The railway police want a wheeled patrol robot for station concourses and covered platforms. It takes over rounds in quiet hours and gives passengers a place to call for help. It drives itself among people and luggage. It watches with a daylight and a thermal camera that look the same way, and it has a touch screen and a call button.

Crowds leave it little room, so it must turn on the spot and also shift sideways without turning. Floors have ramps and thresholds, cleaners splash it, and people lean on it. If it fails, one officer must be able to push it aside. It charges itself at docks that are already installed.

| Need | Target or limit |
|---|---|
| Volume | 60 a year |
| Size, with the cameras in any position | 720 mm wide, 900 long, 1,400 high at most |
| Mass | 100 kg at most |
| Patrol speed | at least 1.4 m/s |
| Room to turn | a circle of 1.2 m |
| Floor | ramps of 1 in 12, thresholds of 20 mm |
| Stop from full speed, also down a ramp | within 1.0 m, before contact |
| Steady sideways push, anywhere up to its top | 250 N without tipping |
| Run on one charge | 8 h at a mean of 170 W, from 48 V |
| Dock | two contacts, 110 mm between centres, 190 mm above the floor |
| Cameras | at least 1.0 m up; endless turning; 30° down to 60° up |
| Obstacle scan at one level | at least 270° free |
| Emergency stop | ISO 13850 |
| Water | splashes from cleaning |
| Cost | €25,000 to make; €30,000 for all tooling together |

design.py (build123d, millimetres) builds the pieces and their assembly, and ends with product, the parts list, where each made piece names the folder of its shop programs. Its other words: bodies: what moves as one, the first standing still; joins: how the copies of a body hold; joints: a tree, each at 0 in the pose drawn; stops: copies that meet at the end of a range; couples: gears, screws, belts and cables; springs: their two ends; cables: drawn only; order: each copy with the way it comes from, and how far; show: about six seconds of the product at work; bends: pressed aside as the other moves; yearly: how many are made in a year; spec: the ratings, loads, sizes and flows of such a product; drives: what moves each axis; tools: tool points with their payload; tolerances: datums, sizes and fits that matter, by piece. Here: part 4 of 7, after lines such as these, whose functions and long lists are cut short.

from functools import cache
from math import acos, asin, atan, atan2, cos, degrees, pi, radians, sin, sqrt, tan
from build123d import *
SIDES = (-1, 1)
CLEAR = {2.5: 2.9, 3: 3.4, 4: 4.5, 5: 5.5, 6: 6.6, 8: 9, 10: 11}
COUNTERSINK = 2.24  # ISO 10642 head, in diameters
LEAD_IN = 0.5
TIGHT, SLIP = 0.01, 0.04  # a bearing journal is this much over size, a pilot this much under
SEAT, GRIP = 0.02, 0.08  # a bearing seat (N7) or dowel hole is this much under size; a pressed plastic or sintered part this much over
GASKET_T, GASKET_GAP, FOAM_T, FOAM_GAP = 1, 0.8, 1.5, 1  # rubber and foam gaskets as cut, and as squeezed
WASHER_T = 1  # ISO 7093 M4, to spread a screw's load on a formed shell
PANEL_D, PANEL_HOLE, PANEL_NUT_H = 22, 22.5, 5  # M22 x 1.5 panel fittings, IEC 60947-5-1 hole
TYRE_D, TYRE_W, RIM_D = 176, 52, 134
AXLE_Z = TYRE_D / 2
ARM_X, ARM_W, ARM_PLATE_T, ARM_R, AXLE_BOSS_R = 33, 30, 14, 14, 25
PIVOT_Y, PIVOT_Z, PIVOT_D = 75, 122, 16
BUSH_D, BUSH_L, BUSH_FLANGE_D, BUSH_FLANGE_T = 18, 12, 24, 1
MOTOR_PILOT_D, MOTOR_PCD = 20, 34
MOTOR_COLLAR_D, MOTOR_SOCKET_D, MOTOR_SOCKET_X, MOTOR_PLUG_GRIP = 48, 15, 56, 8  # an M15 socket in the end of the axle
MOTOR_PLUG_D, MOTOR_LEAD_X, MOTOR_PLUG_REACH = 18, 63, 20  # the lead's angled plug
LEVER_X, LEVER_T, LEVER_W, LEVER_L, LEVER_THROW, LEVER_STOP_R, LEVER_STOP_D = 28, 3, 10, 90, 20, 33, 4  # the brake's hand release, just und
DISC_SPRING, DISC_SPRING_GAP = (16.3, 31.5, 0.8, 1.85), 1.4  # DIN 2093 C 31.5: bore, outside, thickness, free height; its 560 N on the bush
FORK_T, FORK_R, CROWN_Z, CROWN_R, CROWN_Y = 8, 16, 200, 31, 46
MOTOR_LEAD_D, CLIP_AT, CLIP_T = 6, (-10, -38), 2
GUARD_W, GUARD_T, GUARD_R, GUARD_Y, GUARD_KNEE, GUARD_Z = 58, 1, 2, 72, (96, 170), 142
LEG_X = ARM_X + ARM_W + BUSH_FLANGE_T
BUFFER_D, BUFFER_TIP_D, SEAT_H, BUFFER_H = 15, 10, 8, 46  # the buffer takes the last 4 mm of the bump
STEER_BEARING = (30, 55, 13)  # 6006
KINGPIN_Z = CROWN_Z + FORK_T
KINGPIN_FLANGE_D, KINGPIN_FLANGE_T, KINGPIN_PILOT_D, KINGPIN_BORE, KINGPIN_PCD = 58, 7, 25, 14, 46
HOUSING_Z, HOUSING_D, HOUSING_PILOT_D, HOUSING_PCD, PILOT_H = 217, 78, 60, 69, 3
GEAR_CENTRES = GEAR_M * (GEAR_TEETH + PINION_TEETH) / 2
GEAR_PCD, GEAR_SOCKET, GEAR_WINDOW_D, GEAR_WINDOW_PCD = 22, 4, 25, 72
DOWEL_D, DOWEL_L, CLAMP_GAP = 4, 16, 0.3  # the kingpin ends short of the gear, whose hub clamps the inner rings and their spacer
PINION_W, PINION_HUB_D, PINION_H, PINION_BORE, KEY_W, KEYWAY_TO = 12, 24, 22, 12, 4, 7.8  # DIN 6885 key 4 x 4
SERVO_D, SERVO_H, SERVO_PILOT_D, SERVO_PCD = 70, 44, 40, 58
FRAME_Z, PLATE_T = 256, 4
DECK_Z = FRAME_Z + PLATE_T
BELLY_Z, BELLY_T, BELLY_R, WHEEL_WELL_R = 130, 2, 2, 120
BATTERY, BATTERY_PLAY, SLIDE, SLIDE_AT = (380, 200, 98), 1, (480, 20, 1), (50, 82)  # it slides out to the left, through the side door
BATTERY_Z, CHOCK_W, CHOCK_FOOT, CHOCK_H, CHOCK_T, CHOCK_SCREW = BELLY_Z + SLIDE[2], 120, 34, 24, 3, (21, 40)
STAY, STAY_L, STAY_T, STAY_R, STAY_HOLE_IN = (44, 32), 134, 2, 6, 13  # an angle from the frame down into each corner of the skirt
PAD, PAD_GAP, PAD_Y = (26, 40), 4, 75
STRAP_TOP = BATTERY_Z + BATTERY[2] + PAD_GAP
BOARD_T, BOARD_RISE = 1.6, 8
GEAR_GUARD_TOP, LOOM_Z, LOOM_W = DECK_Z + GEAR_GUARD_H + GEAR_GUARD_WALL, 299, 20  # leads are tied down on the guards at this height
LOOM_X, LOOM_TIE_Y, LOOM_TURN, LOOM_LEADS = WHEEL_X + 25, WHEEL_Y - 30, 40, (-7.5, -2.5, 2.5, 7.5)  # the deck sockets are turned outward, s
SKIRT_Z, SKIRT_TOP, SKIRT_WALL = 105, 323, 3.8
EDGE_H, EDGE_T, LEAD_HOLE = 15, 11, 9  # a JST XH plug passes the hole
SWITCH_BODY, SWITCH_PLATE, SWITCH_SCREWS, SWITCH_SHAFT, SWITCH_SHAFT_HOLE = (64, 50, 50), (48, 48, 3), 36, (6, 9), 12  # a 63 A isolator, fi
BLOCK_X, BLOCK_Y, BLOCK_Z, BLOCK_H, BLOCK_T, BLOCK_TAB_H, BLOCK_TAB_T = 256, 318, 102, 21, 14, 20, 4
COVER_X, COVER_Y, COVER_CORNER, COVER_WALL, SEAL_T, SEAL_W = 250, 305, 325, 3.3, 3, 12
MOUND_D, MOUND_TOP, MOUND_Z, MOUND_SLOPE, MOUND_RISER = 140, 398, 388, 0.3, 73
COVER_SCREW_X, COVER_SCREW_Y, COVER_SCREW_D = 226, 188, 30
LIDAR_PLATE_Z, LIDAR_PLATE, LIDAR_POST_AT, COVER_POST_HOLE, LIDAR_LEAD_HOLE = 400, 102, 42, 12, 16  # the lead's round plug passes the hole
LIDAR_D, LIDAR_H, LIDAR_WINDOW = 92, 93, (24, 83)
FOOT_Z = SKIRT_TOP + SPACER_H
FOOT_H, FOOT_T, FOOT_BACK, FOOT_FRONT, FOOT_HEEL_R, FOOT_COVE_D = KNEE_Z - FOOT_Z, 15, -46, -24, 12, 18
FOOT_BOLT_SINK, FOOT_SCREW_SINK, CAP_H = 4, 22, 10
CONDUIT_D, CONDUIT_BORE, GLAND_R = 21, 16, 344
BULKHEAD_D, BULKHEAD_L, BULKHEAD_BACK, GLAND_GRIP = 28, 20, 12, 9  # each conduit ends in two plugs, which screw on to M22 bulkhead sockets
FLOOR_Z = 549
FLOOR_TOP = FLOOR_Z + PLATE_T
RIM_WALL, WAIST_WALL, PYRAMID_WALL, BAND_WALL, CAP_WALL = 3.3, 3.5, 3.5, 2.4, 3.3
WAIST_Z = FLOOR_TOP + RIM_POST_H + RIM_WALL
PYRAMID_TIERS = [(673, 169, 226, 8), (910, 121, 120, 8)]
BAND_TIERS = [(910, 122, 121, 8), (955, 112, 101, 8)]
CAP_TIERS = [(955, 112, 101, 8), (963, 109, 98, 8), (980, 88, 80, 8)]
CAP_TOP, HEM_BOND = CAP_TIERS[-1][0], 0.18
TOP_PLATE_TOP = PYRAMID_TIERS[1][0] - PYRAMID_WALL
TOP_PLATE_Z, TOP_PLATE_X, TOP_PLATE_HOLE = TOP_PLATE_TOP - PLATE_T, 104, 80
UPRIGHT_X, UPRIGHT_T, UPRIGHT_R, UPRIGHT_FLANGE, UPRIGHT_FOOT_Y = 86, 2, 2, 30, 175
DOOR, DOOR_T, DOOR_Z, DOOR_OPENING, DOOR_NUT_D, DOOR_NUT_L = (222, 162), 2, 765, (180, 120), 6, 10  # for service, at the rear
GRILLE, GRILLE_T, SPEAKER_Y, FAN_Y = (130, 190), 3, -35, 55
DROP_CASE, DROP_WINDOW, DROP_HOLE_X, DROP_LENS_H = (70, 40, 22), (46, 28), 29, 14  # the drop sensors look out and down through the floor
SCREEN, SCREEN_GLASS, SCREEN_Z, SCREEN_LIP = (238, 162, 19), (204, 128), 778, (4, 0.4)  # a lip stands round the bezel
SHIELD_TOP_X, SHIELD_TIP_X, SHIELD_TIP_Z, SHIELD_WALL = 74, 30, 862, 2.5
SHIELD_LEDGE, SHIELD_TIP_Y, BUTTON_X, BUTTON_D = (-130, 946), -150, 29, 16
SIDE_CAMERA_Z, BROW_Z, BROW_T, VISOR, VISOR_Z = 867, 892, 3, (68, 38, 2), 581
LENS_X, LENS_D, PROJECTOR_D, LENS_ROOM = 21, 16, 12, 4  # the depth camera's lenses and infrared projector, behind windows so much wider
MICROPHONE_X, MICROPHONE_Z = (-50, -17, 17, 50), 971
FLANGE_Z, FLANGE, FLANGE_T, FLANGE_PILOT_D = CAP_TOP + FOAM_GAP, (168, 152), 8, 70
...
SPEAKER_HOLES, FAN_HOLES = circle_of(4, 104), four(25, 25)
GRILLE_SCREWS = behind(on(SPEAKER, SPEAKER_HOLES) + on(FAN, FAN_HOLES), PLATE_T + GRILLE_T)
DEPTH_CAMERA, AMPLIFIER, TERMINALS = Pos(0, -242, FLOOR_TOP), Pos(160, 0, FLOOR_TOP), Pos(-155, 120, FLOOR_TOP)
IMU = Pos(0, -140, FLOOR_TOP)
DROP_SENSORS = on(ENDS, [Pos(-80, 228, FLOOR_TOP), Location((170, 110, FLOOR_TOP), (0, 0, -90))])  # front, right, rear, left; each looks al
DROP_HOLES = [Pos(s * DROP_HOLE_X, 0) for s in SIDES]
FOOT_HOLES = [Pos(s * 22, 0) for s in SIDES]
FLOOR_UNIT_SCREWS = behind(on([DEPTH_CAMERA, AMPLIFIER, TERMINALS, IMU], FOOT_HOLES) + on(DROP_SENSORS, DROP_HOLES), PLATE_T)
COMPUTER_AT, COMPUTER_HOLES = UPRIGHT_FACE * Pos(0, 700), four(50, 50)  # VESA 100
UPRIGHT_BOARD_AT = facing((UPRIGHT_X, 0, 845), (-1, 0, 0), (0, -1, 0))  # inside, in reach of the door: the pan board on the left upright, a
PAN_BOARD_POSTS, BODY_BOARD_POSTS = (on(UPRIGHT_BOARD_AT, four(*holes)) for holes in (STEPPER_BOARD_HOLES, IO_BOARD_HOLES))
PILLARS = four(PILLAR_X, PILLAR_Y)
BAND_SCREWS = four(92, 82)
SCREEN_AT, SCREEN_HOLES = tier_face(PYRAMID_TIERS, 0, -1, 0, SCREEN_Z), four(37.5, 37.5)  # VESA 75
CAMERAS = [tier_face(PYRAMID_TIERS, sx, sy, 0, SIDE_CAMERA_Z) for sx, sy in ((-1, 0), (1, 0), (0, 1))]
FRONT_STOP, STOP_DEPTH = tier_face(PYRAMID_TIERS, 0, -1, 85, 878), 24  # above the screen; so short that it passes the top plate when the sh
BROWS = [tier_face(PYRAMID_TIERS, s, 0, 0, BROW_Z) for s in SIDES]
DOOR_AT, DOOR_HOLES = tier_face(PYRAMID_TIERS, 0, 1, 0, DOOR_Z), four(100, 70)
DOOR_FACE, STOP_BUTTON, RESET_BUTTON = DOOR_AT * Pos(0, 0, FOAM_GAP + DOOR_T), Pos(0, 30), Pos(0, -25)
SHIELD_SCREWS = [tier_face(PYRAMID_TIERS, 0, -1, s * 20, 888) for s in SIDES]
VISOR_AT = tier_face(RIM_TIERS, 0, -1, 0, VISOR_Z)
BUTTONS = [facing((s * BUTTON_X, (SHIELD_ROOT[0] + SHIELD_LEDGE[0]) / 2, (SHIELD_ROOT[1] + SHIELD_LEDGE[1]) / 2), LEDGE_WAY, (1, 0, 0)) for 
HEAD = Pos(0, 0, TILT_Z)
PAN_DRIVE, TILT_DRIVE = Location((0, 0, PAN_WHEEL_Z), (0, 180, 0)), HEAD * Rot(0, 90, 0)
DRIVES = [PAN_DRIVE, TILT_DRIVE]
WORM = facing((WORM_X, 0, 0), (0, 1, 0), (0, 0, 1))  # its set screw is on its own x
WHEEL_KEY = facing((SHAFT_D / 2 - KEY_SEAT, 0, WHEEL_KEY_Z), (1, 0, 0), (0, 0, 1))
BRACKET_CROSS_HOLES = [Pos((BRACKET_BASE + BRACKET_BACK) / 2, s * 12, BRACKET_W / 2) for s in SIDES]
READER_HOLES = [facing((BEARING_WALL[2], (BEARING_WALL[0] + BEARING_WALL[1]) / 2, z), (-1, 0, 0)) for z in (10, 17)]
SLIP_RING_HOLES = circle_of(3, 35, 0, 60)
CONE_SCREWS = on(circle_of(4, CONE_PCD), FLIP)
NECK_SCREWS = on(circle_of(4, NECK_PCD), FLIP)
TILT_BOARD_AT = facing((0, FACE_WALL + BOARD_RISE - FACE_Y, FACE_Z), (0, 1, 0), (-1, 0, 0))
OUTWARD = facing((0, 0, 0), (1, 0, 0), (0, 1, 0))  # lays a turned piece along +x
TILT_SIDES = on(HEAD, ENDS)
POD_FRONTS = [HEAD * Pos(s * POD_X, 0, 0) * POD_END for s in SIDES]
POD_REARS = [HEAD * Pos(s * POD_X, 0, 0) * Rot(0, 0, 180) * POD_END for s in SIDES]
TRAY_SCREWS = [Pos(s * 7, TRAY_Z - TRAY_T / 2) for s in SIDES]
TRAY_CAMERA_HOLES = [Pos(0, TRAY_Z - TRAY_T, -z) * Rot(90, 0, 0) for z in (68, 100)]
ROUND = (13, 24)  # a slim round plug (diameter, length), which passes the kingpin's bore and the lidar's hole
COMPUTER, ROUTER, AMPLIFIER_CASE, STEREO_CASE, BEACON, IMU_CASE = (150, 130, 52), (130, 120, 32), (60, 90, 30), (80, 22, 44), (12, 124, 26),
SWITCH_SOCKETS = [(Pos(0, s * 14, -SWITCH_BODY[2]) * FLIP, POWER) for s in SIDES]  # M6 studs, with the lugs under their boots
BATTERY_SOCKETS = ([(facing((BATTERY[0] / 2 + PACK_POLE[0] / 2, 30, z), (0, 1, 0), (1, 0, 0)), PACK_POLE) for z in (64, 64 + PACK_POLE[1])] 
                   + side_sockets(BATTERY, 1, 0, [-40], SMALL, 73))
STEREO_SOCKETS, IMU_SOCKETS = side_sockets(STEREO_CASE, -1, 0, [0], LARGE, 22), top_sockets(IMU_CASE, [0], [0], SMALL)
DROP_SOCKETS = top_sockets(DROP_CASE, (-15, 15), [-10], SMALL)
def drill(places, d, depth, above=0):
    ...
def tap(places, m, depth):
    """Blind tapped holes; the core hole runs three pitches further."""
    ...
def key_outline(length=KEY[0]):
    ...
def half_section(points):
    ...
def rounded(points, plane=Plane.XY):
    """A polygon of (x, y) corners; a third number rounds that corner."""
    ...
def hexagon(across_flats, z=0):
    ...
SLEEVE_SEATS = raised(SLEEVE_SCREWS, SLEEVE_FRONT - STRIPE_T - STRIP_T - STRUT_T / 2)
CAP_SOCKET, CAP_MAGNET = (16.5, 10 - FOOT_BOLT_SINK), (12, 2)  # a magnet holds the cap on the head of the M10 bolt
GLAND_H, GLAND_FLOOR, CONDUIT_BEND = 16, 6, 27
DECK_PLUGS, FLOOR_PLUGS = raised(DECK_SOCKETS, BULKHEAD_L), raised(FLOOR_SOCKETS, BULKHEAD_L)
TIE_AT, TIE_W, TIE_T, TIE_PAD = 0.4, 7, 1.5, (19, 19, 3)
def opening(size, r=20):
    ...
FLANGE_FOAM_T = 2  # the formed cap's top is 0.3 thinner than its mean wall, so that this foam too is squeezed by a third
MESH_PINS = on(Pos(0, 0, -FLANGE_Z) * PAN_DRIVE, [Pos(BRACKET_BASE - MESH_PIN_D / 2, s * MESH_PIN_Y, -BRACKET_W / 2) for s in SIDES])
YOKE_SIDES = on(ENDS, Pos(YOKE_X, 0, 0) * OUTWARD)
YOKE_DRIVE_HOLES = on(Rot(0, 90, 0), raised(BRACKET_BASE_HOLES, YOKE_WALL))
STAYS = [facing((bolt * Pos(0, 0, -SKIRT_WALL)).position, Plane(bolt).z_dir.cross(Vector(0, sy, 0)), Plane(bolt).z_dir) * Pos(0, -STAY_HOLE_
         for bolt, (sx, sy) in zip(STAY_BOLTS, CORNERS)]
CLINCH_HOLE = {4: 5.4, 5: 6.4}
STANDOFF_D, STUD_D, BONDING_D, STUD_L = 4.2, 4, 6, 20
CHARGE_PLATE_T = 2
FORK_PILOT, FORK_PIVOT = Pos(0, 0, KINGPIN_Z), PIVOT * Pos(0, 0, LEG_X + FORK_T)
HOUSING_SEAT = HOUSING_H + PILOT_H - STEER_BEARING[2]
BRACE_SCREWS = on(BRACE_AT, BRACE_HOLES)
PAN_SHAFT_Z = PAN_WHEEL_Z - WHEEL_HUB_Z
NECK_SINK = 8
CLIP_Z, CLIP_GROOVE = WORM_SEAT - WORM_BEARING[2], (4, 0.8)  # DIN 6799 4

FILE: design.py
def make_mesh_shim():
    """Its slots let it slide in under the bracket, with the two screws loosened."""
    with BuildPart() as shim:
        with BuildSketch():
            RectangleRounded(*SHIM, 2)
            with Locations(*[(hole.position.X, -SHIM[1] / 2) for hole in YOKE_DRIVE_HOLES]):
                SlotCenterToCenter(SHIM[1], CLEAR[4], rotation=90, mode=Mode.SUBTRACT)
        extrude(amount=SHIM_T)
    return shim.part


def make_slip_ring_plate():
    with BuildPart() as plate:
        with BuildSketch():
            with Locations((19, 0)):
                RectangleRounded(90, 48, 10)
            Circle(8, mode=Mode.SUBTRACT)
        extrude(amount=PLATE_T)
        drill(raised(BRACKET_CROSS_HOLES, PLATE_T - BRACKET_W / 2), CLEAR[4], PLATE_T)
        drill(raised(SLIP_RING_HOLES, PLATE_T), 3, PLATE_T)
    return plate.part


def make_camera_tray():
    with BuildPart() as tray:
        with Locations((0, TRAY_Z - TRAY_T / 2, 0)):
            Box(TRAY_W, TRAY_T, TRAY_L, align=DOWN)
        tap(TRAY_SCREWS, 4, 13)
        drill(TRAY_CAMERA_HOLES, CLEAR[3], TRAY_T)
    return tray.part


# ---- Standard parts

def round_part(points):
    with BuildPart() as part:
        revolve(half_section(points), Axis.Z)
    return part.part


def socket_screw(head, m, length, key, top):
    with BuildPart() as screw:
        revolve(half_section([(0, -length), (m, -length, m / 10), *head, (0, top)]), Axis.Z)
        extrude(hexagon(key, top), amount=-key * 0.6, mode=Mode.SUBTRACT)
    return screw.part


@cache
def cap_screw(m, length):  # ISO 4762
    d, key = {2.5: (4.5, 2), 3: (5.5, 2.5), 4: (7, 3), 5: (8.5, 4), 6: (10, 5), 10: (16, 8)}[m]
    return socket_screw([(m, 0), (d, 0), (d, m, m / 10)], m, length, key, m)


@cache
def button_screw(m, length):  # ISO 7380
    d, key = {3: (5.7, 2), 4: (7.6, 2.5), 5: (9.5, 3), 6: (10.5, 4)}[m]
    high = 0.55 * m
    return socket_screw([(m, 0), (d, 0), (d, 0.15 * high), (0.9 * d, 0.4 * high), (0.55 * d, high)], m, length, key, high)


@cache
def sunk_screw(m, length):  # ISO 10642
    return socket_screw([(m, (1 - COUNTERSINK) * m / 2), (COUNTERSINK * m, 0)], m, length, (m + 1) / 2, 0)


@cache
def set_screw(m, length):  # ISO 4026
    return socket_screw([(m, 0)], m, length, m / 2, 0)


def tapping_screw(length):  # ISO 7049, 2.9
    with BuildPart() as screw:
        revolve(half_section([(0, -length), (0.6, -length), (2.9, 2.3 - length), (2.9, 0), (5.5, 0), (5.5, 1.4), (3.6, 2.4), (0, 2.4)]), Axis.Z)
        with Locations((0, 0, 2.4)), PolarLocations(0, 2, angular_range=180):
            Box(3, 0.7, 1.4, align=DOWN, mode=Mode.SUBTRACT)
    return screw.part


def nut(d, across_flats, height, collar=0):
    with BuildPart() as part:
        extrude(hexagon(across_flats), amount=height)
        if collar:
            Cylinder(0.47 * across_flats, height + collar, align=UP)
        Cylinder(d / 2, height + collar, align=UP, mode=Mode.SUBTRACT)
    return part.part


def sleeve(bore, outside, z0, z1):
    return round_part([(bore, z0), (outside, z0), (outside, z1), (bore, z1)])


def pin(d, length, chamfer):
    return round_part([(0, 0), (d, 0, chamfer), (d, length, chamfer), (0, length)])


def large_washer():  # ISO 7093 M4
    return sleeve(4.3, 12, 0, WASHER_T)


def clinch_stud(d=STUD_D):
    return round_part([(0, 0), (d, 0), (d, STUD_L, d / 10), (0, STUD_L)])


def clinch_nut(m):
    body = {4: 7.9, 5: 8.7}[m]
    return round_part([(m, -0.9), (CLINCH_HOLE[m], -0.9), (CLINCH_HOLE[m], 0), (body, 0), (body, 2), (m, 2)])


def inner_ring(bore, outside, width):
    return round_part([(bore, 0, 0.3), (bore + 0.32 * (outside - bore), 0), (bore + 0.32 * (outside - bore), width), (bore, width, 0.3)])


def outer_ring(bore, outside, width):
    """With its balls and seals."""
    lip, land = bore + 0.32 * (outside - bore) + 0.1, bore + 0.7 * (outside - bore)
    return round_part([(lip, 0.3), (land, 0.3), (land, 0), (outside, 0, 0.3), (outside, width, 0.3), (land, width), (land, width - 0.3), (lip, width - 0.3)])


def shaft_seal(shaft, seat, width):
    """As it is before fitting: tighter than the shaft, and larger than its seat."""
    bore, outside = shaft - 0.6, seat + 0.3
    return round_part([(bore, 2), (bore + 4, 2), (bore + 4, width - 2), (outside - 3, width - 2), (outside - 3, 0), (outside, 0), (outside, width), (bore + 2, width), (bore, width - 2)])


def hex_spacer(length):
    with BuildPart() as spacer:
        extrude(hexagon(10), amount=length)
        drill([FLIP, Pos(0, 0, length)], 6, 12)
    return spacer.part


def make_locknut():  # DIN 981 KM7
    with BuildPart() as locknut:
        add(sleeve(PAN_BEARING[0], 52, 0, LOCKNUT_H - 1))
        add(sleeve(PAN_BEARING[0], 43, 0, LOCKNUT_H))
        with PolarLocations(26, 4):
            Box(4, 5, 2 * LOCKNUT_H, mode=Mode.SUBTRACT)
    return locknut.part


def make_e_clip():
    with BuildPart() as clip:
        add(sleeve(CLIP_GROOVE[0], 8.4, 0, 0.7))
        Box(6, 3.4, 2, align=(Align.MIN, Align.CENTER, Align.CENTER), mode=Mode.SUBTRACT)
    return clip.part


def make_circlip():
    with BuildPart() as clip:
        add(sleeve(CIRCLIP_GROOVE[0], CIRCLIP[0], 0, CIRCLIP[1]))
        Box(20, 2, 4, align=(Align.MIN, Align.CENTER, Align.CENTER), mode=Mode.SUBTRACT)
    return clip.part


def make_tilt_circlip():
    root = TILT_GROOVE[0] / 2
    with BuildPart() as clip:
        with BuildSketch():
            with Locations(((TILT_CLIP_END - TILT_CLIP_BACK) / 2, 0)):
                Circle(root + (TILT_CLIP_BACK + TILT_CLIP_END) / 2)
            Rectangle(root + TILT_CLIP_LUG, TILT_CLIP_GAP + 2 * TILT_CLIP_LUG, align=(Align.MIN, Align.CENTER))
            Circle(root + TILT_CLIP_LUG, mode=Mode.INTERSECT)
            Circle(root, mode=Mode.SUBTRACT)
            Rectangle(SHAFT_D, TILT_CLIP_GAP, align=(Align.MIN, Align.CENTER), mode=Mode.SUBTRACT)
            with Locations([(root + TILT_CLIP_END, s * (TILT_CLIP_GAP + TILT_CLIP_LUG) / 2) for s in SIDES]):
                Circle(TILT_CLIP_EYE / 2, mode=Mode.SUBTRACT)
        extrude(amount=TILT_CLIP_T)
    return clip.part


def make_key():
    with BuildPart() as key:
        extrude(key_outline(), amount=KEY[2])
    return key.part


def buffer(height):
    return round_part([(0, -6), (6, -6, 0.6), (6, 0), (BUFFER_D, 0), (BUFFER_D, 5), (BUFFER_TIP_D, height), (0, height)])


def make_lead_clip():
    """A P-clip, about its screw."""
    with BuildPart() as clip:
        with BuildSketch(Plane.XZ):
            with Locations((-5, 0)):
                Rectangle(5 - CLIP_AT[0], CLIP_T, align=(Align.MIN, Align.MIN))
            with Locations((-CLIP_AT[0], MOTOR_LEAD_D / 2 + 1)):
                Circle(MOTOR_LEAD_D / 2 + 1)
                Circle(MOTOR_LEAD_D / 2, mode=Mode.SUBTRACT)
        extrude(amount=5, both=True)
        drill([Pos(0, 0, CLIP_T)], CLEAR[4], CLIP_T)
    return clip.part


def cable_tie(width):
    """On a self-adhesive mount, round leads that run along y."""
    rise = LOOM_Z - GEAR_GUARD_TOP
    with BuildPart() as tie:
        Box(*TIE_PAD, align=UP)
        with BuildSketch(Plane.XZ):
            Rectangle(width, rise, align=(Align.CENTER, Align.MIN))
            with Locations((0, rise)):
                RectangleRounded(width + 2, MOTOR_LEAD_D + 2, 3.5)
                RectangleRounded(width, MOTOR_LEAD_D, 2.5, mode=Mode.SUBTRACT)
        extrude(amount=2, both=True)
    return tie.part


def make_cable_bush():
    """Split, so that it goes on to the lead after the plug has passed."""
    with BuildPart() as bush:
        add(sleeve(KINGPIN_BORE - 1.4, KINGPIN_BORE + GRIP, GEAR_SOCKET - GEAR_H, 0))
        Box(KINGPIN_BORE, 0.3, GEAR_H, align=(Align.MIN, Align.CENTER, Align.MAX), mode=Mode.SUBTRACT)
    return bush.part


def make_bush():
    return round_part([(PIVOT_D, BUSH_FLANGE_T - BUSH_L), (BUSH_D + GRIP / 2, BUSH_FLANGE_T - BUSH_L, 0.3), (BUSH_D + GRIP / 2, 0), (BUSH_FLANGE_D, 0), (BUSH_FLANGE_D, BUSH_FLANGE_T), (PIVOT_D, BUSH_FLANGE_T, 0.6)])


def make_disc_spring():
    """As it is before fitting, with its inner rim on z = 0."""
    bore, outside, thickness, height = DISC_SPRING
    return round_part([(bore, 0), (outside, height - thickness), (outside, height), (bore, thickness)])


def grommet(hole, bore, wall):
    return round_part([(bore, -wall - 2), (hole + 1.6, -wall - 2, 1), (hole + 1.6, -wall), (hole, -wall), (hole, 0), (hole + 6, 0), (hole + 6, 2, 1), (bore, 2)])


def make_lead_bush():
    return round_part([(5, -PLATE_T), (LEAD_HOLE + GRIP, -PLATE_T, 0.3), (LEAD_HOLE + GRIP, 0), (12, 0), (12, 1), (5, 1)])


def make_thumb_screw():  # DIN 464 M5
    return round_part([(0, -8), (5, -8, 0.5), (5, 0), (10, 0), (10, 7.5), (20, 7.5, 0.5), (20, 11.5, 0.5), (0, 11.5)])


def make_door_nut():
    return round_part([(4, -DOOR_NUT_L), (DOOR_NUT_D, -DOOR_NUT_L), (DOOR_NUT_D, 0), (DOOR_NUT_D + 3, 0), (DOOR_NUT_D + 3, FOAM_GAP), (4, FOAM_GAP)])


LUGS = {4: (8, 0.8, 4.4, 18), 6: (11, 1.1, 7, 22)}  # DIN 46234 4-2.5 and 6-10: ring, thickness, barrel, length
LUG_ENDS = {m: facing((0, -length, barrel_d / 2), (0, -1, 0)) for m, (ring, thickness, barrel_d, length) in LUGS.items()}
LUG_T, NUT_H = LUGS[STUD_D][1], 3.2


def make_lug(m=STUD_D):
    ring, thickness, barrel_d, length = LUGS[m]
    with BuildPart() as lug:
        with BuildSketch():
            Circle(ring / 2)
            Rectangle(m, length - 7, align=(Align.CENTER, Align.MAX))
            Circle(m / 2 + 0.2, mode=Mode.SUBTRACT)
        extrude(amount=thickness)
        with Locations(LUG_ENDS[m]):
            Cylinder(barrel_d / 2, 9, align=DOWN)
    return lug.part


def make_cover_screw():
    with BuildPart() as screw:
        revolve(half_section([(0, -18), (6, -18, 0.6), (6, 0), (COVER_SCREW_D, 0), (COVER_SCREW_D, 4, 2), (0, 4)]), Axis.Z)
        with Locations((0, 0, 4)):
            Box(16, 2.2, 2, align=DOWN, mode=Mode.SUBTRACT)
    return screw.part


# ---- Bought units

def make_hub_stator():
    plate = 2 * LEVER_STOP_R + LEVER_STOP_D + 2
    with BuildPart() as stator:
        revolve(half_section([(0, -16), (112, -16), (112, 16), (30, 16), (30, 21), (plate, 21), (plate, LEVER_X - 0.1), (MOTOR_COLLAR_D, LEVER_X - 0.1), (MOTOR_COLLAR_D, ARM_X),
                              (MOTOR_PILOT_D - SLIP, ARM_X), (MOTOR_PILOT_D - SLIP, ARM_X + 4, LEAD_IN), (MOTOR_SOCKET_D, ARM_X + 4), (MOTOR_SOCKET_D, MOTOR_SOCKET_X, LEAD_IN),
                              (0, MOTOR_SOCKET_X)]), Axis.Z)
        with Locations(*LEVER_STOPS):
            Cylinder(LEVER_STOP_D / 2, LEVER_T + 1, align=DOWN)
        drill(circle_of(4, MOTOR_PCD, ARM_X), 5, 9)
    return stator.part


def make_release_lever():
    """Its ramps lift the brake, and it stays in a detent at either stop."""
    with BuildPart() as lever:
        with BuildSketch(Plane.XY.offset(LEVER_X)):
            Circle(MOTOR_COLLAR_D / 2 + 5)
            Rectangle(LEVER_L, LEVER_W, align=(Align.MAX, Align.CENTER))
            Circle(MOTOR_COLLAR_D / 2 + 0.05, mode=Mode.SUBTRACT)
        extrude(amount=LEVER_T)
        with Locations((-LEVER_L, 0, LEVER_X)):
            Cylinder(LEVER_W / 2 + 1, 4 * LEVER_T, align=UP)  # knob
    return lever.part


def make_motor_plug():
    with BuildPart() as plug:
        revolve(half_section([(MOTOR_SOCKET_D, -MOTOR_PLUG_GRIP), (MOTOR_PLUG_D, -MOTOR_PLUG_GRIP), (MOTOR_PLUG_D, 14, 1.5), (0, 14), (0, 0), (MOTOR_SOCKET_D, 0)]), Axis.Z)
        with Locations(MOTOR_PLUG_END):
            Cylinder(MOTOR_LEAD_D / 2 + 2, MOTOR_PLUG_REACH, align=DOWN)
    return plug.part


def make_hub_rotor():
    side = TYRE_W / 2 - 2
    with BuildPart() as rotor:
        revolve(half_section([(0, -side), (36, -side), (44, 3 - side), (92, 3 - side), (100, -side), (RIM_D, -side), (RIM_D, side), (100, side), (92, side - 4), (30.1, side - 4),
                              (30.1, 16.5), (113, 16.5), (113, -16.5), (0, -16.5)]), Axis.Z)
        drill(circle_of(6, 120, side) + on(circle_of(6, 120, -side), FLIP), 6, 1.5)
    return rotor.part


def make_tyre():
    with BuildPart() as tyre:
        bore = RIM_D / 2 - 1.5  # stretched over the rim
        revolve(rounded([(bore, -TYRE_W / 2), (AXLE_Z, -TYRE_W / 2, 20), (AXLE_Z, TYRE_W / 2, 20), (bore, TYRE_W / 2)], Plane.XZ), Axis.Z)
    return tyre.part


def make_servo_case():
    with BuildPart() as case:
        revolve(half_section([(0, -SERVO_H), (SERVO_D, -SERVO_H, 2), (SERVO_D, 0), (SERVO_PILOT_D - SLIP, 0), (SERVO_PILOT_D - SLIP, PILOT_H, LEAD_IN), (16.1, PILOT_H), (16.1, -20), (0, -20)]), Axis.Z)
        with Locations((-SERVO_D / 2 - 2, 0, -30)):
            Box(14, 22, 14)  # socket for power, CAN and STO
        drill(SERVO_SCREWS, 4, 9)
    return case.part


def make_servo_shaft():
    with BuildPart() as shaft:
        revolve(half_section([(0, -19.9), (16, -19.9), (16, PINION_RISE), (PINION_BORE - SLIP / 2, PINION_RISE), (PINION_BORE - SLIP / 2, PINION_RISE + PINION_H, LEAD_IN), (0, PINION_RISE + PINION_H)]), Axis.Z)
        with Locations((0, 0, PINION_RISE + 2)):
            Box(KEYWAY_TO - 0.3, KEY_W - 0.02, PINION_H - 4, align=(Align.MIN, Align.CENTER, Align.MIN))
    return shaft.part


def make_stepper_case():
    with BuildPart() as case:
        Box(STEPPER, STEPPER, STEPPER_L, align=UP)
        chamfer(case.edges().filter_by(Axis.Z), 3)
        Cylinder((STEPPER_PILOT - SLIP) / 2, 2, align=DOWN)
        drill([Pos(0, 0, -2) * FLIP], 5.1, 2 + 4)
        drill([Pos(0, 0, 4) * FLIP], 25, STEPPER_L - 8)
        drill(on(four(STEPPER_SCREWS / 2, STEPPER_SCREWS / 2), FLIP), 3, 5.5)
        with Locations((STEPPER / 2 + 2, 0, STEPPER_L - 14)):
            Box(6, 16, 9)  # socket
    return case.part


def make_stepper_rotor():
    with BuildPart() as rotor:
        revolve(half_section([(0, -20), (5, -20, 0.3), (5, 4.2), (24.6, 4.2), (24.6, STEPPER_L - 4.2), (0, STEPPER_L - 4.2)]), Axis.Z)
        with Locations((2, 0, -20)):
            Box(2, 6, 15, align=(Align.MIN, Align.CENTER, Align.MIN), mode=Mode.SUBTRACT)  # the flat
    return rotor.part


def make_encoder_reader():
    with BuildPart() as reader:
        with Locations((BEARING_WALL[2], BEARING_WALL[1] + 5, 13.5)):
            Box(8, 16, 14, align=(Align.MAX, Align.MAX, Align.CENTER))
        Cylinder(CODE_RING[0] / 2 + READER_GAP, BRACKET_W, mode=Mode.SUBTRACT)
        drill(raised(READER_HOLES, 8), CLEAR[2.5], 8)
    return reader.part


def make_slip_ring_stator():
    with BuildPart() as stator:
        revolve(half_section([(10.1, 0), (44, 0), (44, 3), (22, 3), (22, 34, 1), (0, 34), (0, 30), (10.1, 30)]), Axis.Z)
        drill(raised(SLIP_RING_HOLES, 3), CLEAR[3], 3)
    return stator.part


def make_slip_ring_rotor():
    return round_part([(0, -15), (PAN_BORE - 0.2, -15, 1), (PAN_BORE - 0.2, -0.5), (10, -0.5), (10, 29.8), (0, 29.8)])


def make_wiper_case():
    return round_part([(0, -38), (16, -38, 1), (16, 0), (10, 0), (10, END_T), (4.1, END_T), (4.1, -8), (0, -8)])


WIPER_FLAT, WIPER_Z, WIPER_X, WIPER_PRESS = 1.5, END_T + 2, 19.5, 0.3
BLADE_Y, BLADE_L, WIPER_LEAF = 38, 54, (5, 0.4)  # the leaf is set 2 mm further than it sits: 1 N on the middle of the blade


def make_wiper_shaft():
    with BuildPart() as shaft:
        add(round_part([(0, -7.9), (4, -7.9), (4, WIPER_Z + 4, 0.3), (0, WIPER_Z + 4)]))
        with Locations((WIPER_FLAT, 0, WIPER_Z)):
            Box(2, 4, 4, align=(Align.MIN, Align.CENTER, Align.MIN), mode=Mode.SUBTRACT)
    return shaft.part


def make_wiper_arm():
    with BuildPart() as arm:
        with BuildSketch(Plane.XY.offset(WIPER_Z)):
            add(rounded([(-5, -4.5, 4), (WIPER_X + 2.5, -4.5, 4), (WIPER_X + 2.5, 4.5), (-5, 4.5, 4)]))
            Circle(2 - GRIP / 2, mode=Mode.SUBTRACT)
            with Locations((WIPER_FLAT, 0)):
                Rectangle(2, 4, align=(Align.MIN, Align.CENTER))
        extrude(amount=4)
        with Locations((WIPER_X, 0, WIPER_Z + 4)):
            Box(WIPER_LEAF[0], BLADE_Y + 3, WIPER_LEAF[1], align=(Align.CENTER, Align.MIN, Align.MAX))
    return arm.part


def make_wiper_carrier():
    """It rocks on the end of the leaf, so that the whole blade lies on the glass."""
    low, high = WIPER_Z + 1, WIPER_Z + 4 - WIPER_LEAF[1]
    half = [(BLADE_L / 2 + 2, low), (BLADE_L / 2 + 2, low + 1), (8, low + 1.5), (2, high)]
    with BuildPart() as carrier:
        extrude(rounded([(BLADE_Y + y, z) for y, z in half] + [(BLADE_Y - y, z) for y, z in reversed(half)], Plane.YZ.offset(WIPER_X)), amount=2, both=True)
    return carrier.part


def make_wiper_blade():
    """Its thin lip folds over on the glass."""
    half = [(0.25, END_T - WIPER_PRESS), (0.25, WIPER_Z), (1.5, WIPER_Z), (1.5, WIPER_Z + 1)]
    with BuildPart() as blade:
        extrude(rounded([(WIPER_X + x, z) for x, z in half] + [(WIPER_X - x, z) for x, z in reversed(half)], Plane.XZ.offset(-BLADE_Y)), amount=BLADE_L / 2, both=True)
    return blade.part


def add_sockets(sockets):
    for place, kind in sockets:
        with Locations(place):
            if kind is ROUND:
                Cylinder(kind[0] / 2, kind[1], align=UP)
            else:
                Box(*kind, align=UP)


def eared_unit(size, ears, sockets, fins=0):
    """An electrical unit with ears for its screws, and cooling fins on top."""
    x, y, z = size
    with BuildPart() as unit:
        Box(x, y, z, align=UP)
        fillet(unit.edges().filter_by(Axis.Z), 3)
        with Locations(*ears):
            Box(22, 22, EAR_T, align=UP)
        drill(raised(ears, EAR_T), CLEAR[4], EAR_T)
        if fins:
            with Locations((0, 0, z)), GridLocations(0, y / (fins + 1), 1, fins):
                Box(x, y / (fins + 1) - 3, 7, align=DOWN, mode=Mode.SUBTRACT)
        add_sockets(sockets)
    return unit.part


def boxed_unit(size, holes, sockets, fins=0):
    """A unit that stands on z = 0 and is screwed from behind."""
    x, y, z = size
    with BuildPart() as unit:
        Box(x, y, z, align=UP)
        fillet(unit.edges().filter_by(Axis.Z), 4)
        drill(on(holes, FLIP), 4, 9)
        add_sockets(sockets)
        if fins:
            with Locations((0, 0, z)), GridLocations(x / (fins + 1), 0, fins, 1):
                Box(x / (fins + 1) - 3, y, 8, align=DOWN, mode=Mode.SUBTRACT)
    return unit.part


def make_battery():
    with BuildPart() as battery:
        Box(*BATTERY, align=UP)
        fillet(battery.edges(), 5)
        with Locations((BATTERY[0] / 2, 0, 42)):
            Box(28, 120, 10, align=(Align.MIN, Align.CENTER, Align.CENTER))  # handle
            Box(20, 104, 10, align=(Align.MIN, Align.CENTER, Align.CENTER), mode=Mode.SUBTRACT)
        add_sockets(BATTERY_SOCKETS)
    return battery.part


def make_lidar_body():
    low, high = LIDAR_WINDOW
    with BuildPart() as lidar:
        revolve(half_section([(0, 0), (LIDAR_D, 0), (LIDAR_D, low), (LIDAR_D - 8, low), (LIDAR_D - 8, high), (LIDAR_D, high), (LIDAR_D, LIDAR_H, 3), (0, LIDAR_H)]), Axis.Z)
        drill(LIDAR_SCREWS, 4, 9)
    return lidar.part


def make_lidar_plug():
    with BuildPart() as plug:
        extrude(rounded([(LIDAR_D / 2 - 2, 3), (88, 3), (88, 8), (76, 21), (LIDAR_D / 2 - 2, 21)], Plane.XZ), amount=9, both=True)
        Cylinder(LIDAR_D / 2, LIDAR_H, mode=Mode.SUBTRACT)
    return plug.part


def make_screen_case():
    with BuildPart() as case:
        extrude(opening(SCREEN[:2], 6), amount=SCREEN[2])
        chamfer(case.edges().group_by(Axis.Z)[-1], 1.5)
        extrude(Pos(0, 0, SCREEN[2]) * opening([size - 2 * SCREEN_LIP[0] for size in SCREEN[:2]], 2), amount=-SCREEN_LIP[1], mode=Mode.SUBTRACT)
        with Locations((0, 0, SCREEN[2])):
            Box(*SCREEN_GLASS, 2, align=DOWN, mode=Mode.SUBTRACT)
        drill(on(SCREEN_HOLES, FLIP), 4, 9)
    return case.part


def block(x, y, z):
    with BuildPart() as part:
        Box(x, y, z, align=UP)
    return part.part


def make_speaker():
    with BuildPart() as speaker:
        revolve(half_section([(86, 0), (116, 0), (116, 7), (92, 7), (52, 30), (62, 30), (62, 48), (0, 48), (0, 14), (24, 18), (30, 26)]), Axis.Z)
        Box(92, 92, 50, align=UP, mode=Mode.INTERSECT)
        drill(on(SPEAKER_HOLES, FLIP), 4, 7)
    return speaker.part


def make_fan():
    with BuildPart() as fan:
        extrude(opening((60, 60), 4), amount=20)
        add(sleeve(26, 56, 0, 20), mode=Mode.SUBTRACT)
        with Locations((0, 0, 18)), PolarLocations(0, 2, 45, 180):
            Box(62, 4, 2, align=UP)
        drill(on(FAN_HOLES, FLIP), 4, 20)
    return fan.part


def make_depth_camera():
    with BuildPart() as camera:
        add(boxed_unit(STEREO_CASE, FOOT_HOLES, STEREO_SOCKETS))
        for x, d in ((-LENS_X, LENS_D), (0, PROJECTOR_D), (LENS_X, LENS_D)):
            with Locations(facing((x, -STEREO_CASE[1] / 2, VISOR_Z - FLOOR_TOP), (0, -1, 0))):
                Cylinder(d / 2, 2, align=UP)
    return camera.part


def make_drop_sensor():
    """Its lens sits in the slanted roof of a recess."""
    w, reach = DROP_WINDOW
    with BuildPart() as sensor:
        add(boxed_unit(DROP_CASE, DROP_HOLES, DROP_SOCKETS))
        extrude(rounded([(-reach / 2, 0), (reach / 2, 0), (reach / 2, 4), (0, DROP_LENS_H)], Plane.YZ), amount=w / 2, both=True, mode=Mode.SUBTRACT)
    return sensor.part


def pod_camera(width, back, front, lens_d, sockets):
    """A camera block on its tray, looking along -z."""
    with BuildPart() as camera:
        with Locations((0, 0, -back)):
            Box(width, -2 * TRAY_Z, front - back, align=DOWN)
        with Locations((0, 0, -front)):
            Cylinder(lens_d / 2, POD_L - front, align=DOWN)
        drill(raised(TRAY_CAMERA_HOLES, -TRAY_T), 3, 6)
        add_sockets(sockets)
    return camera.part


def panel_fitting(head, depth, d=PANEL_D):
    """A fitting with a threaded barrel that goes through a panel; head is its outline above the panel."""
    return round_part([(0, -depth), (d, -depth, 0.6), (d, 0), *head])

def make_gland():
    """The plug at a conduit's end: coupling nut, contact insert, and the back shell that grips the conduit."""
    return round_part([(0, 0), (PANEL_D, 0), (PANEL_D, -GLAND_GRIP), (BULKHEAD_D, -GLAND_GRIP, 1), (BULKHEAD_D, GLAND_FLOOR - 2, 1), (CONDUIT_D + 3, GLAND_FLOOR - 2),
                       (CONDUIT_D + 3, GLAND_H, 1), (CONDUIT_D, GLAND_H), (CONDUIT_D, GLAND_FLOOR), (0, GLAND_FLOOR)])


def bulkhead_socket(back=BULKHEAD_BACK):
    """It goes in from behind the panel, with its leads on it."""
    return round_part([(0, -back), (BULKHEAD_D, -back, 1), (BULKHEAD_D, 0), (PANEL_D, 0), (PANEL_D, BULKHEAD_L, 0.6), (0, BULKHEAD_L)])


def make_deck_socket():
    x, y, z = DECK_OUTLET.position
    with BuildPart() as socket:
        add(bulkhead_socket(5.5 - z))
        with Locations(DECK_OUTLET):
            Box(LOOM_W + 2, 8, -y, align=DOWN)
    return socket.part


def make_round_camera():
    return panel_fitting([(33, 0), (33, 2.5, 1), (22, 2.5), (14, 4.5), (0, 5)], 18)


def make_range_sensor():
    return panel_fitting([(27, 0), (27, 3), (18, 3), (18, 14, 1), (0, 14)], 26)


def make_stop_button():  # IEC 60947-5-5, 40 mm head
    return panel_fitting([(30, 0), (30, 9), (18, 9), (18, 16), (40, 16), (40, 24, 4), (0, 25)], STOP_DEPTH)


def make_main_switch():
    side, length = SWITCH_SHAFT
    with BuildPart() as switch:
        extrude(opening(SWITCH_BODY[:2], 4), amount=-SWITCH_BODY[2])
        Box(side, side, SKIRT_WALL + length - 1, align=UP)
        drill(SWITCH_HOLES, 4, 9)
        add_sockets(SWITCH_SOCKETS)
    return switch.part


def make_switch_handle():
    side, length = SWITCH_SHAFT
    with BuildPart() as handle:
        extrude(opening(SWITCH_PLATE[:2], 5), amount=SWITCH_PLATE[2])
        Cylinder(17, 6, align=UP)
        extrude(opening((10, 40), 4), amount=14)
        Box(side + 0.1, side + 0.1, length, align=UP, mode=Mode.SUBTRACT)
        drill(raised(SWITCH_HOLES, SWITCH_PLATE[2]), CLEAR[4], SWITCH_PLATE[2])
    return handle.part


def make_charge_socket():
    return panel_fitting([(30, 0), (30, 7, 1), (0, 7)], 24)


def make_push_button():
    return panel_fitting([(24, 0), (24, 2, 0.8), (18, 2), (17, 3.5), (0, 4)], 22, d=BUTTON_D)


# ---- Where each piece goes

LIDAR = Pos(0, 0, LIDAR_PLATE_Z + PLATE_T)
ANTENNAS = [tier_face(PYRAMID_TIERS, s, 0, 0, 720) for s in SIDES]
BEACONS = [Pos(s * 94, 0, BAND_TIERS[0][0] + BAND_WALL) for s in SIDES]
PAN_BOARD, TILT_BOARD = UPRIGHT_BOARD_AT * Pos(0, 0, BOARD_RISE), HEAD * TILT_BOARD_AT
BOARD_POSTS = on(ENDS[0], BODY_BOARD_POSTS) + PAN_BOARD_POSTS
SLIP_RING = PAN_DRIVE * Pos(0, 0, BRACKET_W / 2 + PLATE_T)
WORMS, BARRELS, HUBS = on(DRIVES, WORM), on(HEAD, YOKE_SIDES), on(TILT_SIDES, Pos(HUB_X, 0, 0) * OUTWARD)
FRONT_PLATES, REAR_PLATES = raised(POD_FRONTS, GASKET_GAP), raised(POD_REARS, GASKET_GAP)
WIPER = FRONT_PLATES[0] * Pos(*WIPER_AT)

PLACES = {
    # Frame
    "Side rail": RAILS,
    "Cross tube": CROSS_TUBES,
    "Hanger": HANGERS,
    "Sill": SILLS,
    "Corner stay": STAYS,
    "Axle plate": raised(ENDS, FRAME_Z),
    "Strut post": raised(FEET, DECK_Z),
    "Rail rivet nut": on(RAILS, RAIL_HOLES),
    "Sill rivet nut": on(SILLS, SILL_HOLES),
    # Corner modules
    "Fork": MODULES[::3],
    "Mirrored fork": MODULES[1:3],
    "Kingpin": raised(KINGPINS, KINGPIN_Z),
    "Kingpin screw": on(raised(KINGPINS, CROWN_Z), KINGPIN_SCREWS),
    "Steering housing": raised(STATIONS, HOUSING_Z),
    "Kingpin bearing inner ring": on(STATIONS, [Pos(0, 0, HOUSING_Z), Pos(0, 0, HOUSING_Z + HOUSING_SEAT)]),
    "Kingpin bearing outer ring": on(STATIONS, [Pos(0, 0, HOUSING_Z), Pos(0, 0, HOUSING_Z + HOUSING_SEAT)]),
    "Kingpin spacer": raised(KINGPINS, HOUSING_Z + STEER_BEARING[2]),
    "Housing screw": on(raised(STATIONS, DECK_Z), HOUSING_SCREWS),
    "Steering stop screw": on(STATIONS, STEER_STOPS),
    "Steering gear": raised(KINGPINS, GEAR_Z),
    "Steering stop pin": on(raised(KINGPINS, GEAR_Z), STEER_PIN * FLIP),
    "Cable bush": raised(KINGPINS, GEAR_Z + GEAR_H),
    "Gear dowel": on(raised(KINGPINS, KINGPIN_Z + KINGPIN_H - DOWEL_L / 2), GEAR_DOWELS),
    "Gear screw": on(raised(KINGPINS, GEAR_Z + GEAR_H), GEAR_SCREWS),
    "Steering servo": SERVOS,
    "Steering servo shaft": PINIONS,
    "Servo screw": on(raised(SERVOS, PLATE_T), SERVO_SCREWS),
    "Steering pinion": raised(PINIONS, PINION_RISE),
    "Pinion set screw": on(raised(PINIONS, PINION_RISE), PINION_SCREW),
    "Gear guard": raised(STATIONS, DECK_Z),
    "Guard washer": on(raised(STATIONS, DECK_Z), GEAR_GUARD_SCREWS),
    "Guard screw": on(raised(STATIONS, DECK_Z + WASHER_T), GEAR_GUARD_SCREWS),
    "Guard grommet": raised(STATIONS, GEAR_GUARD_TOP),
    "Lead tie": on(STATIONS, Location((-GEAR_CENTRES, 0, GEAR_GUARD_TOP), (0, 0, 90))),
    "Loom tie": [Pos(s * LOOM_X, LOOM_TIE_Y, GEAR_GUARD_TOP) for s in SIDES],
    "Swing arm": MODULES[::3],
    "Mirrored swing arm": MODULES[1:3],
    "Arm bush": in_modules(raised(PIVOT, ARM_X + ARM_W) + behind(raised(PIVOT, ARM_X), 0)),
    "Friction spring": in_modules(behind(raised(PIVOT, ARM_X), BUSH_FLANGE_T)),
    "Pivot pin": in_modules(raised(PIVOT, LEG_X)),
    "Pivot nut": in_modules(FORK_PIVOT),
    "Droop pin": in_modules(DROOP_PIN * FLIP),
    "Bump pin": in_modules(BUMP_PIN * FLIP),
    "Mudguard": MODULES,
    "Mudguard screw": in_modules(raised(GUARD_SCREWS[0], GUARD_T)),
    "Lead clip": in_modules(LEAD_CLIP),
    "Lead clip screw": in_modules(raised(LEAD_CLIP, CLIP_T)),
    "Spring": on(MODULES, SPRING_SEAT),
    "Spring seat": on(MODULES, SPRING_SEAT),
    "Bump stop": on(MODULES, BUFFER_SEAT),
    "Hub motor stator": in_modules(AXLE),
    "Hub motor rotor": on(MODULES, AXLE),
    "Release lever": in_modules(AXLE),
    "Tyre": on(MODULES, AXLE),
    "Hub motor screw": on(MODULES, raised(MOTOR_SCREWS, -5)),
    "Motor plug": in_modules(raised(AXLE, MOTOR_SOCKET_X)),
    # Belly and battery
    "Belly pan": [Pos()],
    "Belly clinch nut": behind(on(CHOCKS, CHOCK_HOLES), BELLY_T),
    "Belly screw": BELLY_SCREWS,
    "Battery slide": [Pos(SLIDE_AT[0], s * SLIDE_AT[1], BELLY_Z) for s in SIDES],
    "Battery": [Pos(0, 0, BATTERY_Z)],
    "Battery chock": CHOCKS,
    "Chock screw": on(CHOCKS, raised(CHOCK_HOLES, CHOCK_T)),
    "Battery strap": STRAPS,
    "Battery pad": on(STRAPS, [Pos(0, s * PAD_Y, STRAP_TOP) * FLIP for s in SIDES]),
    "Strap screw": STRAP_SCREWS,
    # Deck plate and its electrics
    "Deck plate": [Pos(0, 0, FRAME_Z)],
    "Deck screw": DECK_SCREWS,
    "Grommet": [DECK_GROMMET],
    "Deck clip": [DECK_CLIP],
    "Deck clip screw": raised(DECK_CLIP, CLIP_T),
    "Wheel driver": DRIVERS,
    "Converter 24 V": CONVERTERS[:1],
    "Converter 12 V": CONVERTERS[1:],
    "Fuse block": [FUSE_BLOCK],
    "Bus bar": [BUS_BAR],
    "Bonding stud": raised(BONDING_STUD, -PLATE_T),
    "Bonding lug": [BONDING_STUD],
    "Bonding nut": raised(BONDING_STUD, LUGS[BONDING_D][1]),
    "Charge guard": [CHARGE_GUARD],
    "Contactor": CONTACTORS,
    "Precharge relay": [PRECHARGE],
    "Fuse holder": [FUSE],
    "Safety relay": [SAFETY_RELAY],
    "Lidar box": [LIDAR_BOX],
    "Unit screw": raised(UNIT_SCREWS, EAR_T),
    "Deck standoff": raised(DECK_BOARD_POSTS, -PLATE_T),
    "IO board": raised([DECK_BOARD_AT, ENDS[0] * UPRIGHT_BOARD_AT], BOARD_RISE),
    "Deck board screw": raised(DECK_BOARD_POSTS, BOARD_RISE + BOARD_T),
    "Lidar post": raised(LIDAR_POSTS, DECK_Z),
    "Lidar post screw": on(raised(LIDAR_POSTS, FRAME_Z), FLIP) + raised(LIDAR_POSTS, LIDAR_PLATE_Z + PLATE_T),
    # Skirt
    "Skirt": [Pos()],
    "Skirt insert": behind(SKIRT_SCREWS, SKIRT_WALL),
    "Skirt screw": behind(SKIRT_SCREWS, SKIRT_WALL + BELLY_T),
    "Skirt rivet nut": COVER_SCREWS,
    "Deck socket": DECK_SOCKETS,
    "Deck gland": DECK_PLUGS,
    "Main switch": raised(MAIN_SWITCH, -SKIRT_WALL),
    "Switch handle": [MAIN_SWITCH],
    "Switch screw": on(raised(MAIN_SWITCH, SWITCH_PLATE[2]), SWITCH_HOLES),
    "Charge socket": [CHARGE_SOCKET],
    "Skirt fitting nut": DECK_GLANDS + behind(CHARGE_SOCKET, SKIRT_WALL),
    "Charge plate": CHARGE_PLATES,
    "Charge stud": behind(on(CHARGE_PLATES, CHARGE_PLATE_HOLES), -CHARGE_PLATE_T),
    "Charge plate washer": behind(on(CHARGE_PLATES, CHARGE_PLATE_HOLES), SKIRT_WALL),
    "Charge plate nut": behind(on(CHARGE_PLATES, CHARGE_PLATE_HOLES), SKIRT_WALL + WASHER_T),
    "Charge lug": raised(CHARGE_LUGS, NUT_H),
    "Lug nut": raised(CHARGE_LUGS, NUT_H + LUG_T),
    "Blue lamp lens": ENDS,
    "Red lamp lens": ENDS,
    "Blue lamp strip": ENDS,
    "Red lamp strip": ENDS,
    "Side safety edge": ENDS,
    "End safety edge": ENDS,
    "Corner block": ENDS,
    "Right corner block": ENDS,
    "Corner safety edge": ENDS,
    "Right corner safety edge": ENDS,
    "Corner block washer": behind(BLOCK_BOLTS, SKIRT_WALL),
    "Corner block screw": raised(STAY_BOLTS + BLOCK_BOLTS, BLOCK_TAB_T),
    "Corner block nut": behind(STAY_BOLTS, SKIRT_WALL + STAY_T) + behind(BLOCK_BOLTS, SKIRT_WALL + WASHER_T),
    "Side door rivet nut": on(SIDE_DOOR_AT, SIDE_DOOR_HOLES),
    "Side door gasket": [SIDE_DOOR_AT],
    "Side door": raised(SIDE_DOOR_AT, FOAM_GAP),
    "Side door screw": on(raised(SIDE_DOOR_AT, FOAM_GAP + DOOR_T), SIDE_DOOR_HOLES),
    # Deck cover and lidar
    "Cover seal": [Pos()],
    "Cover spacer": COVER_SCREWS,
    "Deck cover": [Pos()],
    "Cover screw": raised(COVER_SCREWS, SEAL_T + COVER_WALL),
    "Lidar grommet": [LIDAR_LEAD],
    "Lidar gasket": [Pos(0, 0, MOUND_TOP)],
    "Lidar plate": [Pos(0, 0, LIDAR_PLATE_Z)],
    "Lidar": [LIDAR],
    "Lidar window": [LIDAR],
    "Lidar plug": [LIDAR],
    "Lidar screw": on(Pos(0, 0, LIDAR_PLATE_Z), LIDAR_SCREWS),
    # Struts
    "Foot spacer": raised(FEET, SKIRT_TOP),
    "Strut foot": raised(FEET, FOOT_Z),
    "Strut": STRUTS,
    "Foot screw": on(raised(FEET, FOOT_Z), raised(FOOT_SCREWS, -FOOT_SCREW_SINK)),
    "Foot bolt": raised(FEET, FOOT_Z + FOOT_T - FOOT_BOLT_SINK),
    "Foot cap": raised(FEET, FOOT_Z + FOOT_T),
    "Strut sleeve": STRUTS,
    "Cap magnet": raised(FEET, FOOT_Z + FOOT_T + CAP_SOCKET[1]),
    "Sleeve screw": on(STRUTS, SLEEVE_SEATS),
    "Strut light strip": STRUTS,
    "Strut diffuser": STRUTS,
    "Strut screw": STRUT_SCREWS,
    "Data conduit": [Pos()],
    "Power conduit": [Pos()],
    "Conduit tie": [Pos()],
    "Right conduit tie": [Pos()],
    # Body frame and its electrics
    "Body floor": [Pos(0, 0, FLOOR_Z)],
    "Floor socket": FLOOR_SOCKETS,
    "Floor gland": FLOOR_PLUGS,
    "Air sensor": [AIR_SENSOR],
    "Floor fitting nut": FLOOR_GLANDS + behind(AIR_SENSOR, PLATE_T),
    "Loudspeaker": [SPEAKER],
    "Fan": [FAN],
    "Grille": [Pos(0, 0, FLOOR_Z - GRILLE_T)],
    "Grille screw": GRILLE_SCREWS,
    "Depth camera": [DEPTH_CAMERA],
    "Amplifier": [AMPLIFIER],
    "Terminal block": [TERMINALS],
    "IMU": [IMU],
    "Drop sensor": DROP_SENSORS,
    "Floor unit screw": FLOOR_UNIT_SCREWS,
    "Lead bush": STRUT_LEADS,
    "Waist washer": raised(RIM_POSTS, WAIST_Z + WAIST_WALL),
    "Rim post": raised(RIM_POSTS, FLOOR_TOP),
    "Rim post screw": on(raised(RIM_POSTS, FLOOR_Z), FLIP),
    "Waist screw": raised(RIM_POSTS, WAIST_Z + WAIST_WALL + 1.6),
    "Upright": ENDS,
    "Upright clinch nut": on(ENDS, behind(UPRIGHT_SCREWS[1::2], PLATE_T + UPRIGHT_T)),
    "Upright screw": UPRIGHT_SCREWS,
    "Brace": [BRACE_AT],
    "Brace clinch nut": behind(BRACE_SCREWS, 2 * UPRIGHT_T),
    "Brace screw": BRACE_SCREWS,
    "Top plate": [Pos(0, 0, TOP_PLATE_Z)],
    "Head pillar": raised(PILLARS, TOP_PLATE_TOP),
    "Pillar screw": on(raised(PILLARS, TOP_PLATE_Z - UPRIGHT_T), FLIP),
    "Computer": behind(COMPUTER_AT, UPRIGHT_T),
    "Router": behind(ENDS[0] * COMPUTER_AT, UPRIGHT_T),
    "Computer screw": on(ENDS, on(COMPUTER_AT, COMPUTER_HOLES)),
    "Upright standoff": raised(BOARD_POSTS, -UPRIGHT_T),
    "Stepper board": [PAN_BOARD, TILT_BOARD],
    "Body board screw": raised(BOARD_POSTS, BOARD_RISE + BOARD_T),
    # Body shells
    "Rim": [Pos()],
    "Visor": [VISOR_AT],
    "Waist": [Pos()],
    "Pyramid": [Pos()],
    "Screen gasket": raised(SCREEN_AT, (GASKET_GAP - GASKET_T) / 2),
    "Screen": raised(SCREEN_AT, GASKET_GAP),
    "Screen glass": raised(SCREEN_AT, GASKET_GAP + SCREEN[2] - 2),
    "Screen washer": behind(on(SCREEN_AT, SCREEN_HOLES), PYRAMID_WALL),
    "Screen screw": behind(on(SCREEN_AT, SCREEN_HOLES), PYRAMID_WALL + WASHER_T),
    "Round camera": CAMERAS,
    "Pyramid fitting nut": behind(CAMERAS + [FRONT_STOP], PYRAMID_WALL),
    "Door rivet nut": on(DOOR_AT, DOOR_HOLES),
    "Door gasket": [DOOR_AT],
    "Door": raised(DOOR_AT, FOAM_GAP),
    "Door screw": on(DOOR_FACE, DOOR_HOLES),
    "Stop button": on(DOOR_FACE, STOP_BUTTON) + [FRONT_STOP],
    "Stop button nut": behind(on(DOOR_FACE, STOP_BUTTON), DOOR_T),
    "Reset button": on(DOOR_FACE, RESET_BUTTON),
    "Reset button nut": behind(on(DOOR_FACE, RESET_BUTTON), DOOR_T),
    "Brow": BROWS,
    "Antenna": behind(ANTENNAS, PYRAMID_WALL),
    "Shield": [Pos()],
    "Alarm button": BUTTONS[:1],
    "Call button": BUTTONS[1:],
    "Button nut": behind(BUTTONS, SHIELD_WALL),
    "Shield screw": behind(SHIELD_SCREWS, PYRAMID_WALL),
    "Red band lens": [Pos()],
    "Blue band lens": [Pos()],
    "Band washer": raised(BAND_SCREWS, BAND_TIERS[0][0] + BAND_WALL),
    "Band screw": raised(BAND_SCREWS, BAND_TIERS[0][0] + BAND_WALL + WASHER_T),
    "Beacon": BEACONS,
    "Top cap": [Pos()],
    "Flange gasket": [Pos(0, 0, (CAP_TOP + FLANGE_Z - FLANGE_FOAM_T) / 2)],
    "Microphone array": behind(tier_face(CAP_TIERS, 0, -1, 0, MICROPHONE_Z), CAP_WALL),
    # Pan axis
    "Head flange": [Pos(0, 0, FLANGE_Z)],
    "Mesh pin": on(Pos(0, 0, FLANGE_Z), raised(MESH_PINS, -MESH_PIN_L / 2)),
    "Head washer": raised(PILLARS, CONE_Z),
    "Head bolt": raised(PILLARS, CONE_Z + 1.6),
    "Pan cone": [Pos(0, 0, CONE_Z)],
    "Cone boss": [Pos(0, 0, CONE_Z)],
    "Cone screw": on(Pos(0, 0, FLANGE_Z), CONE_SCREWS),
    "Pan bearing inner ring": [Pos(0, 0, z) for z in PAN_BEARING_Z],
    "Pan bearing outer ring": [Pos(0, 0, z) for z in PAN_BEARING_Z],
    "Pan spacer": [Pos(0, 0, PAN_BEARING_Z[0] + PAN_BEARING[2])],
    "Pan seal": [Pos(0, 0, PAN_BEARING_Z[1] + PAN_BEARING[2])],
    "Pan shaft": [Pos(0, 0, PAN_SHAFT_Z)],
    "Pan key": on(PAN_DRIVE, WHEEL_KEY),
    "Pan locknut": [Pos(0, 0, PAN_BEARING_Z[0] - LOCKNUT_H)],
    "Neck screw": on(Pos(0, 0, NECK_Z + NECK_SINK), NECK_SCREWS),
    "Slip ring plate": raised(PAN_DRIVE, BRACKET_W / 2),
    "Slip ring stator": [SLIP_RING],
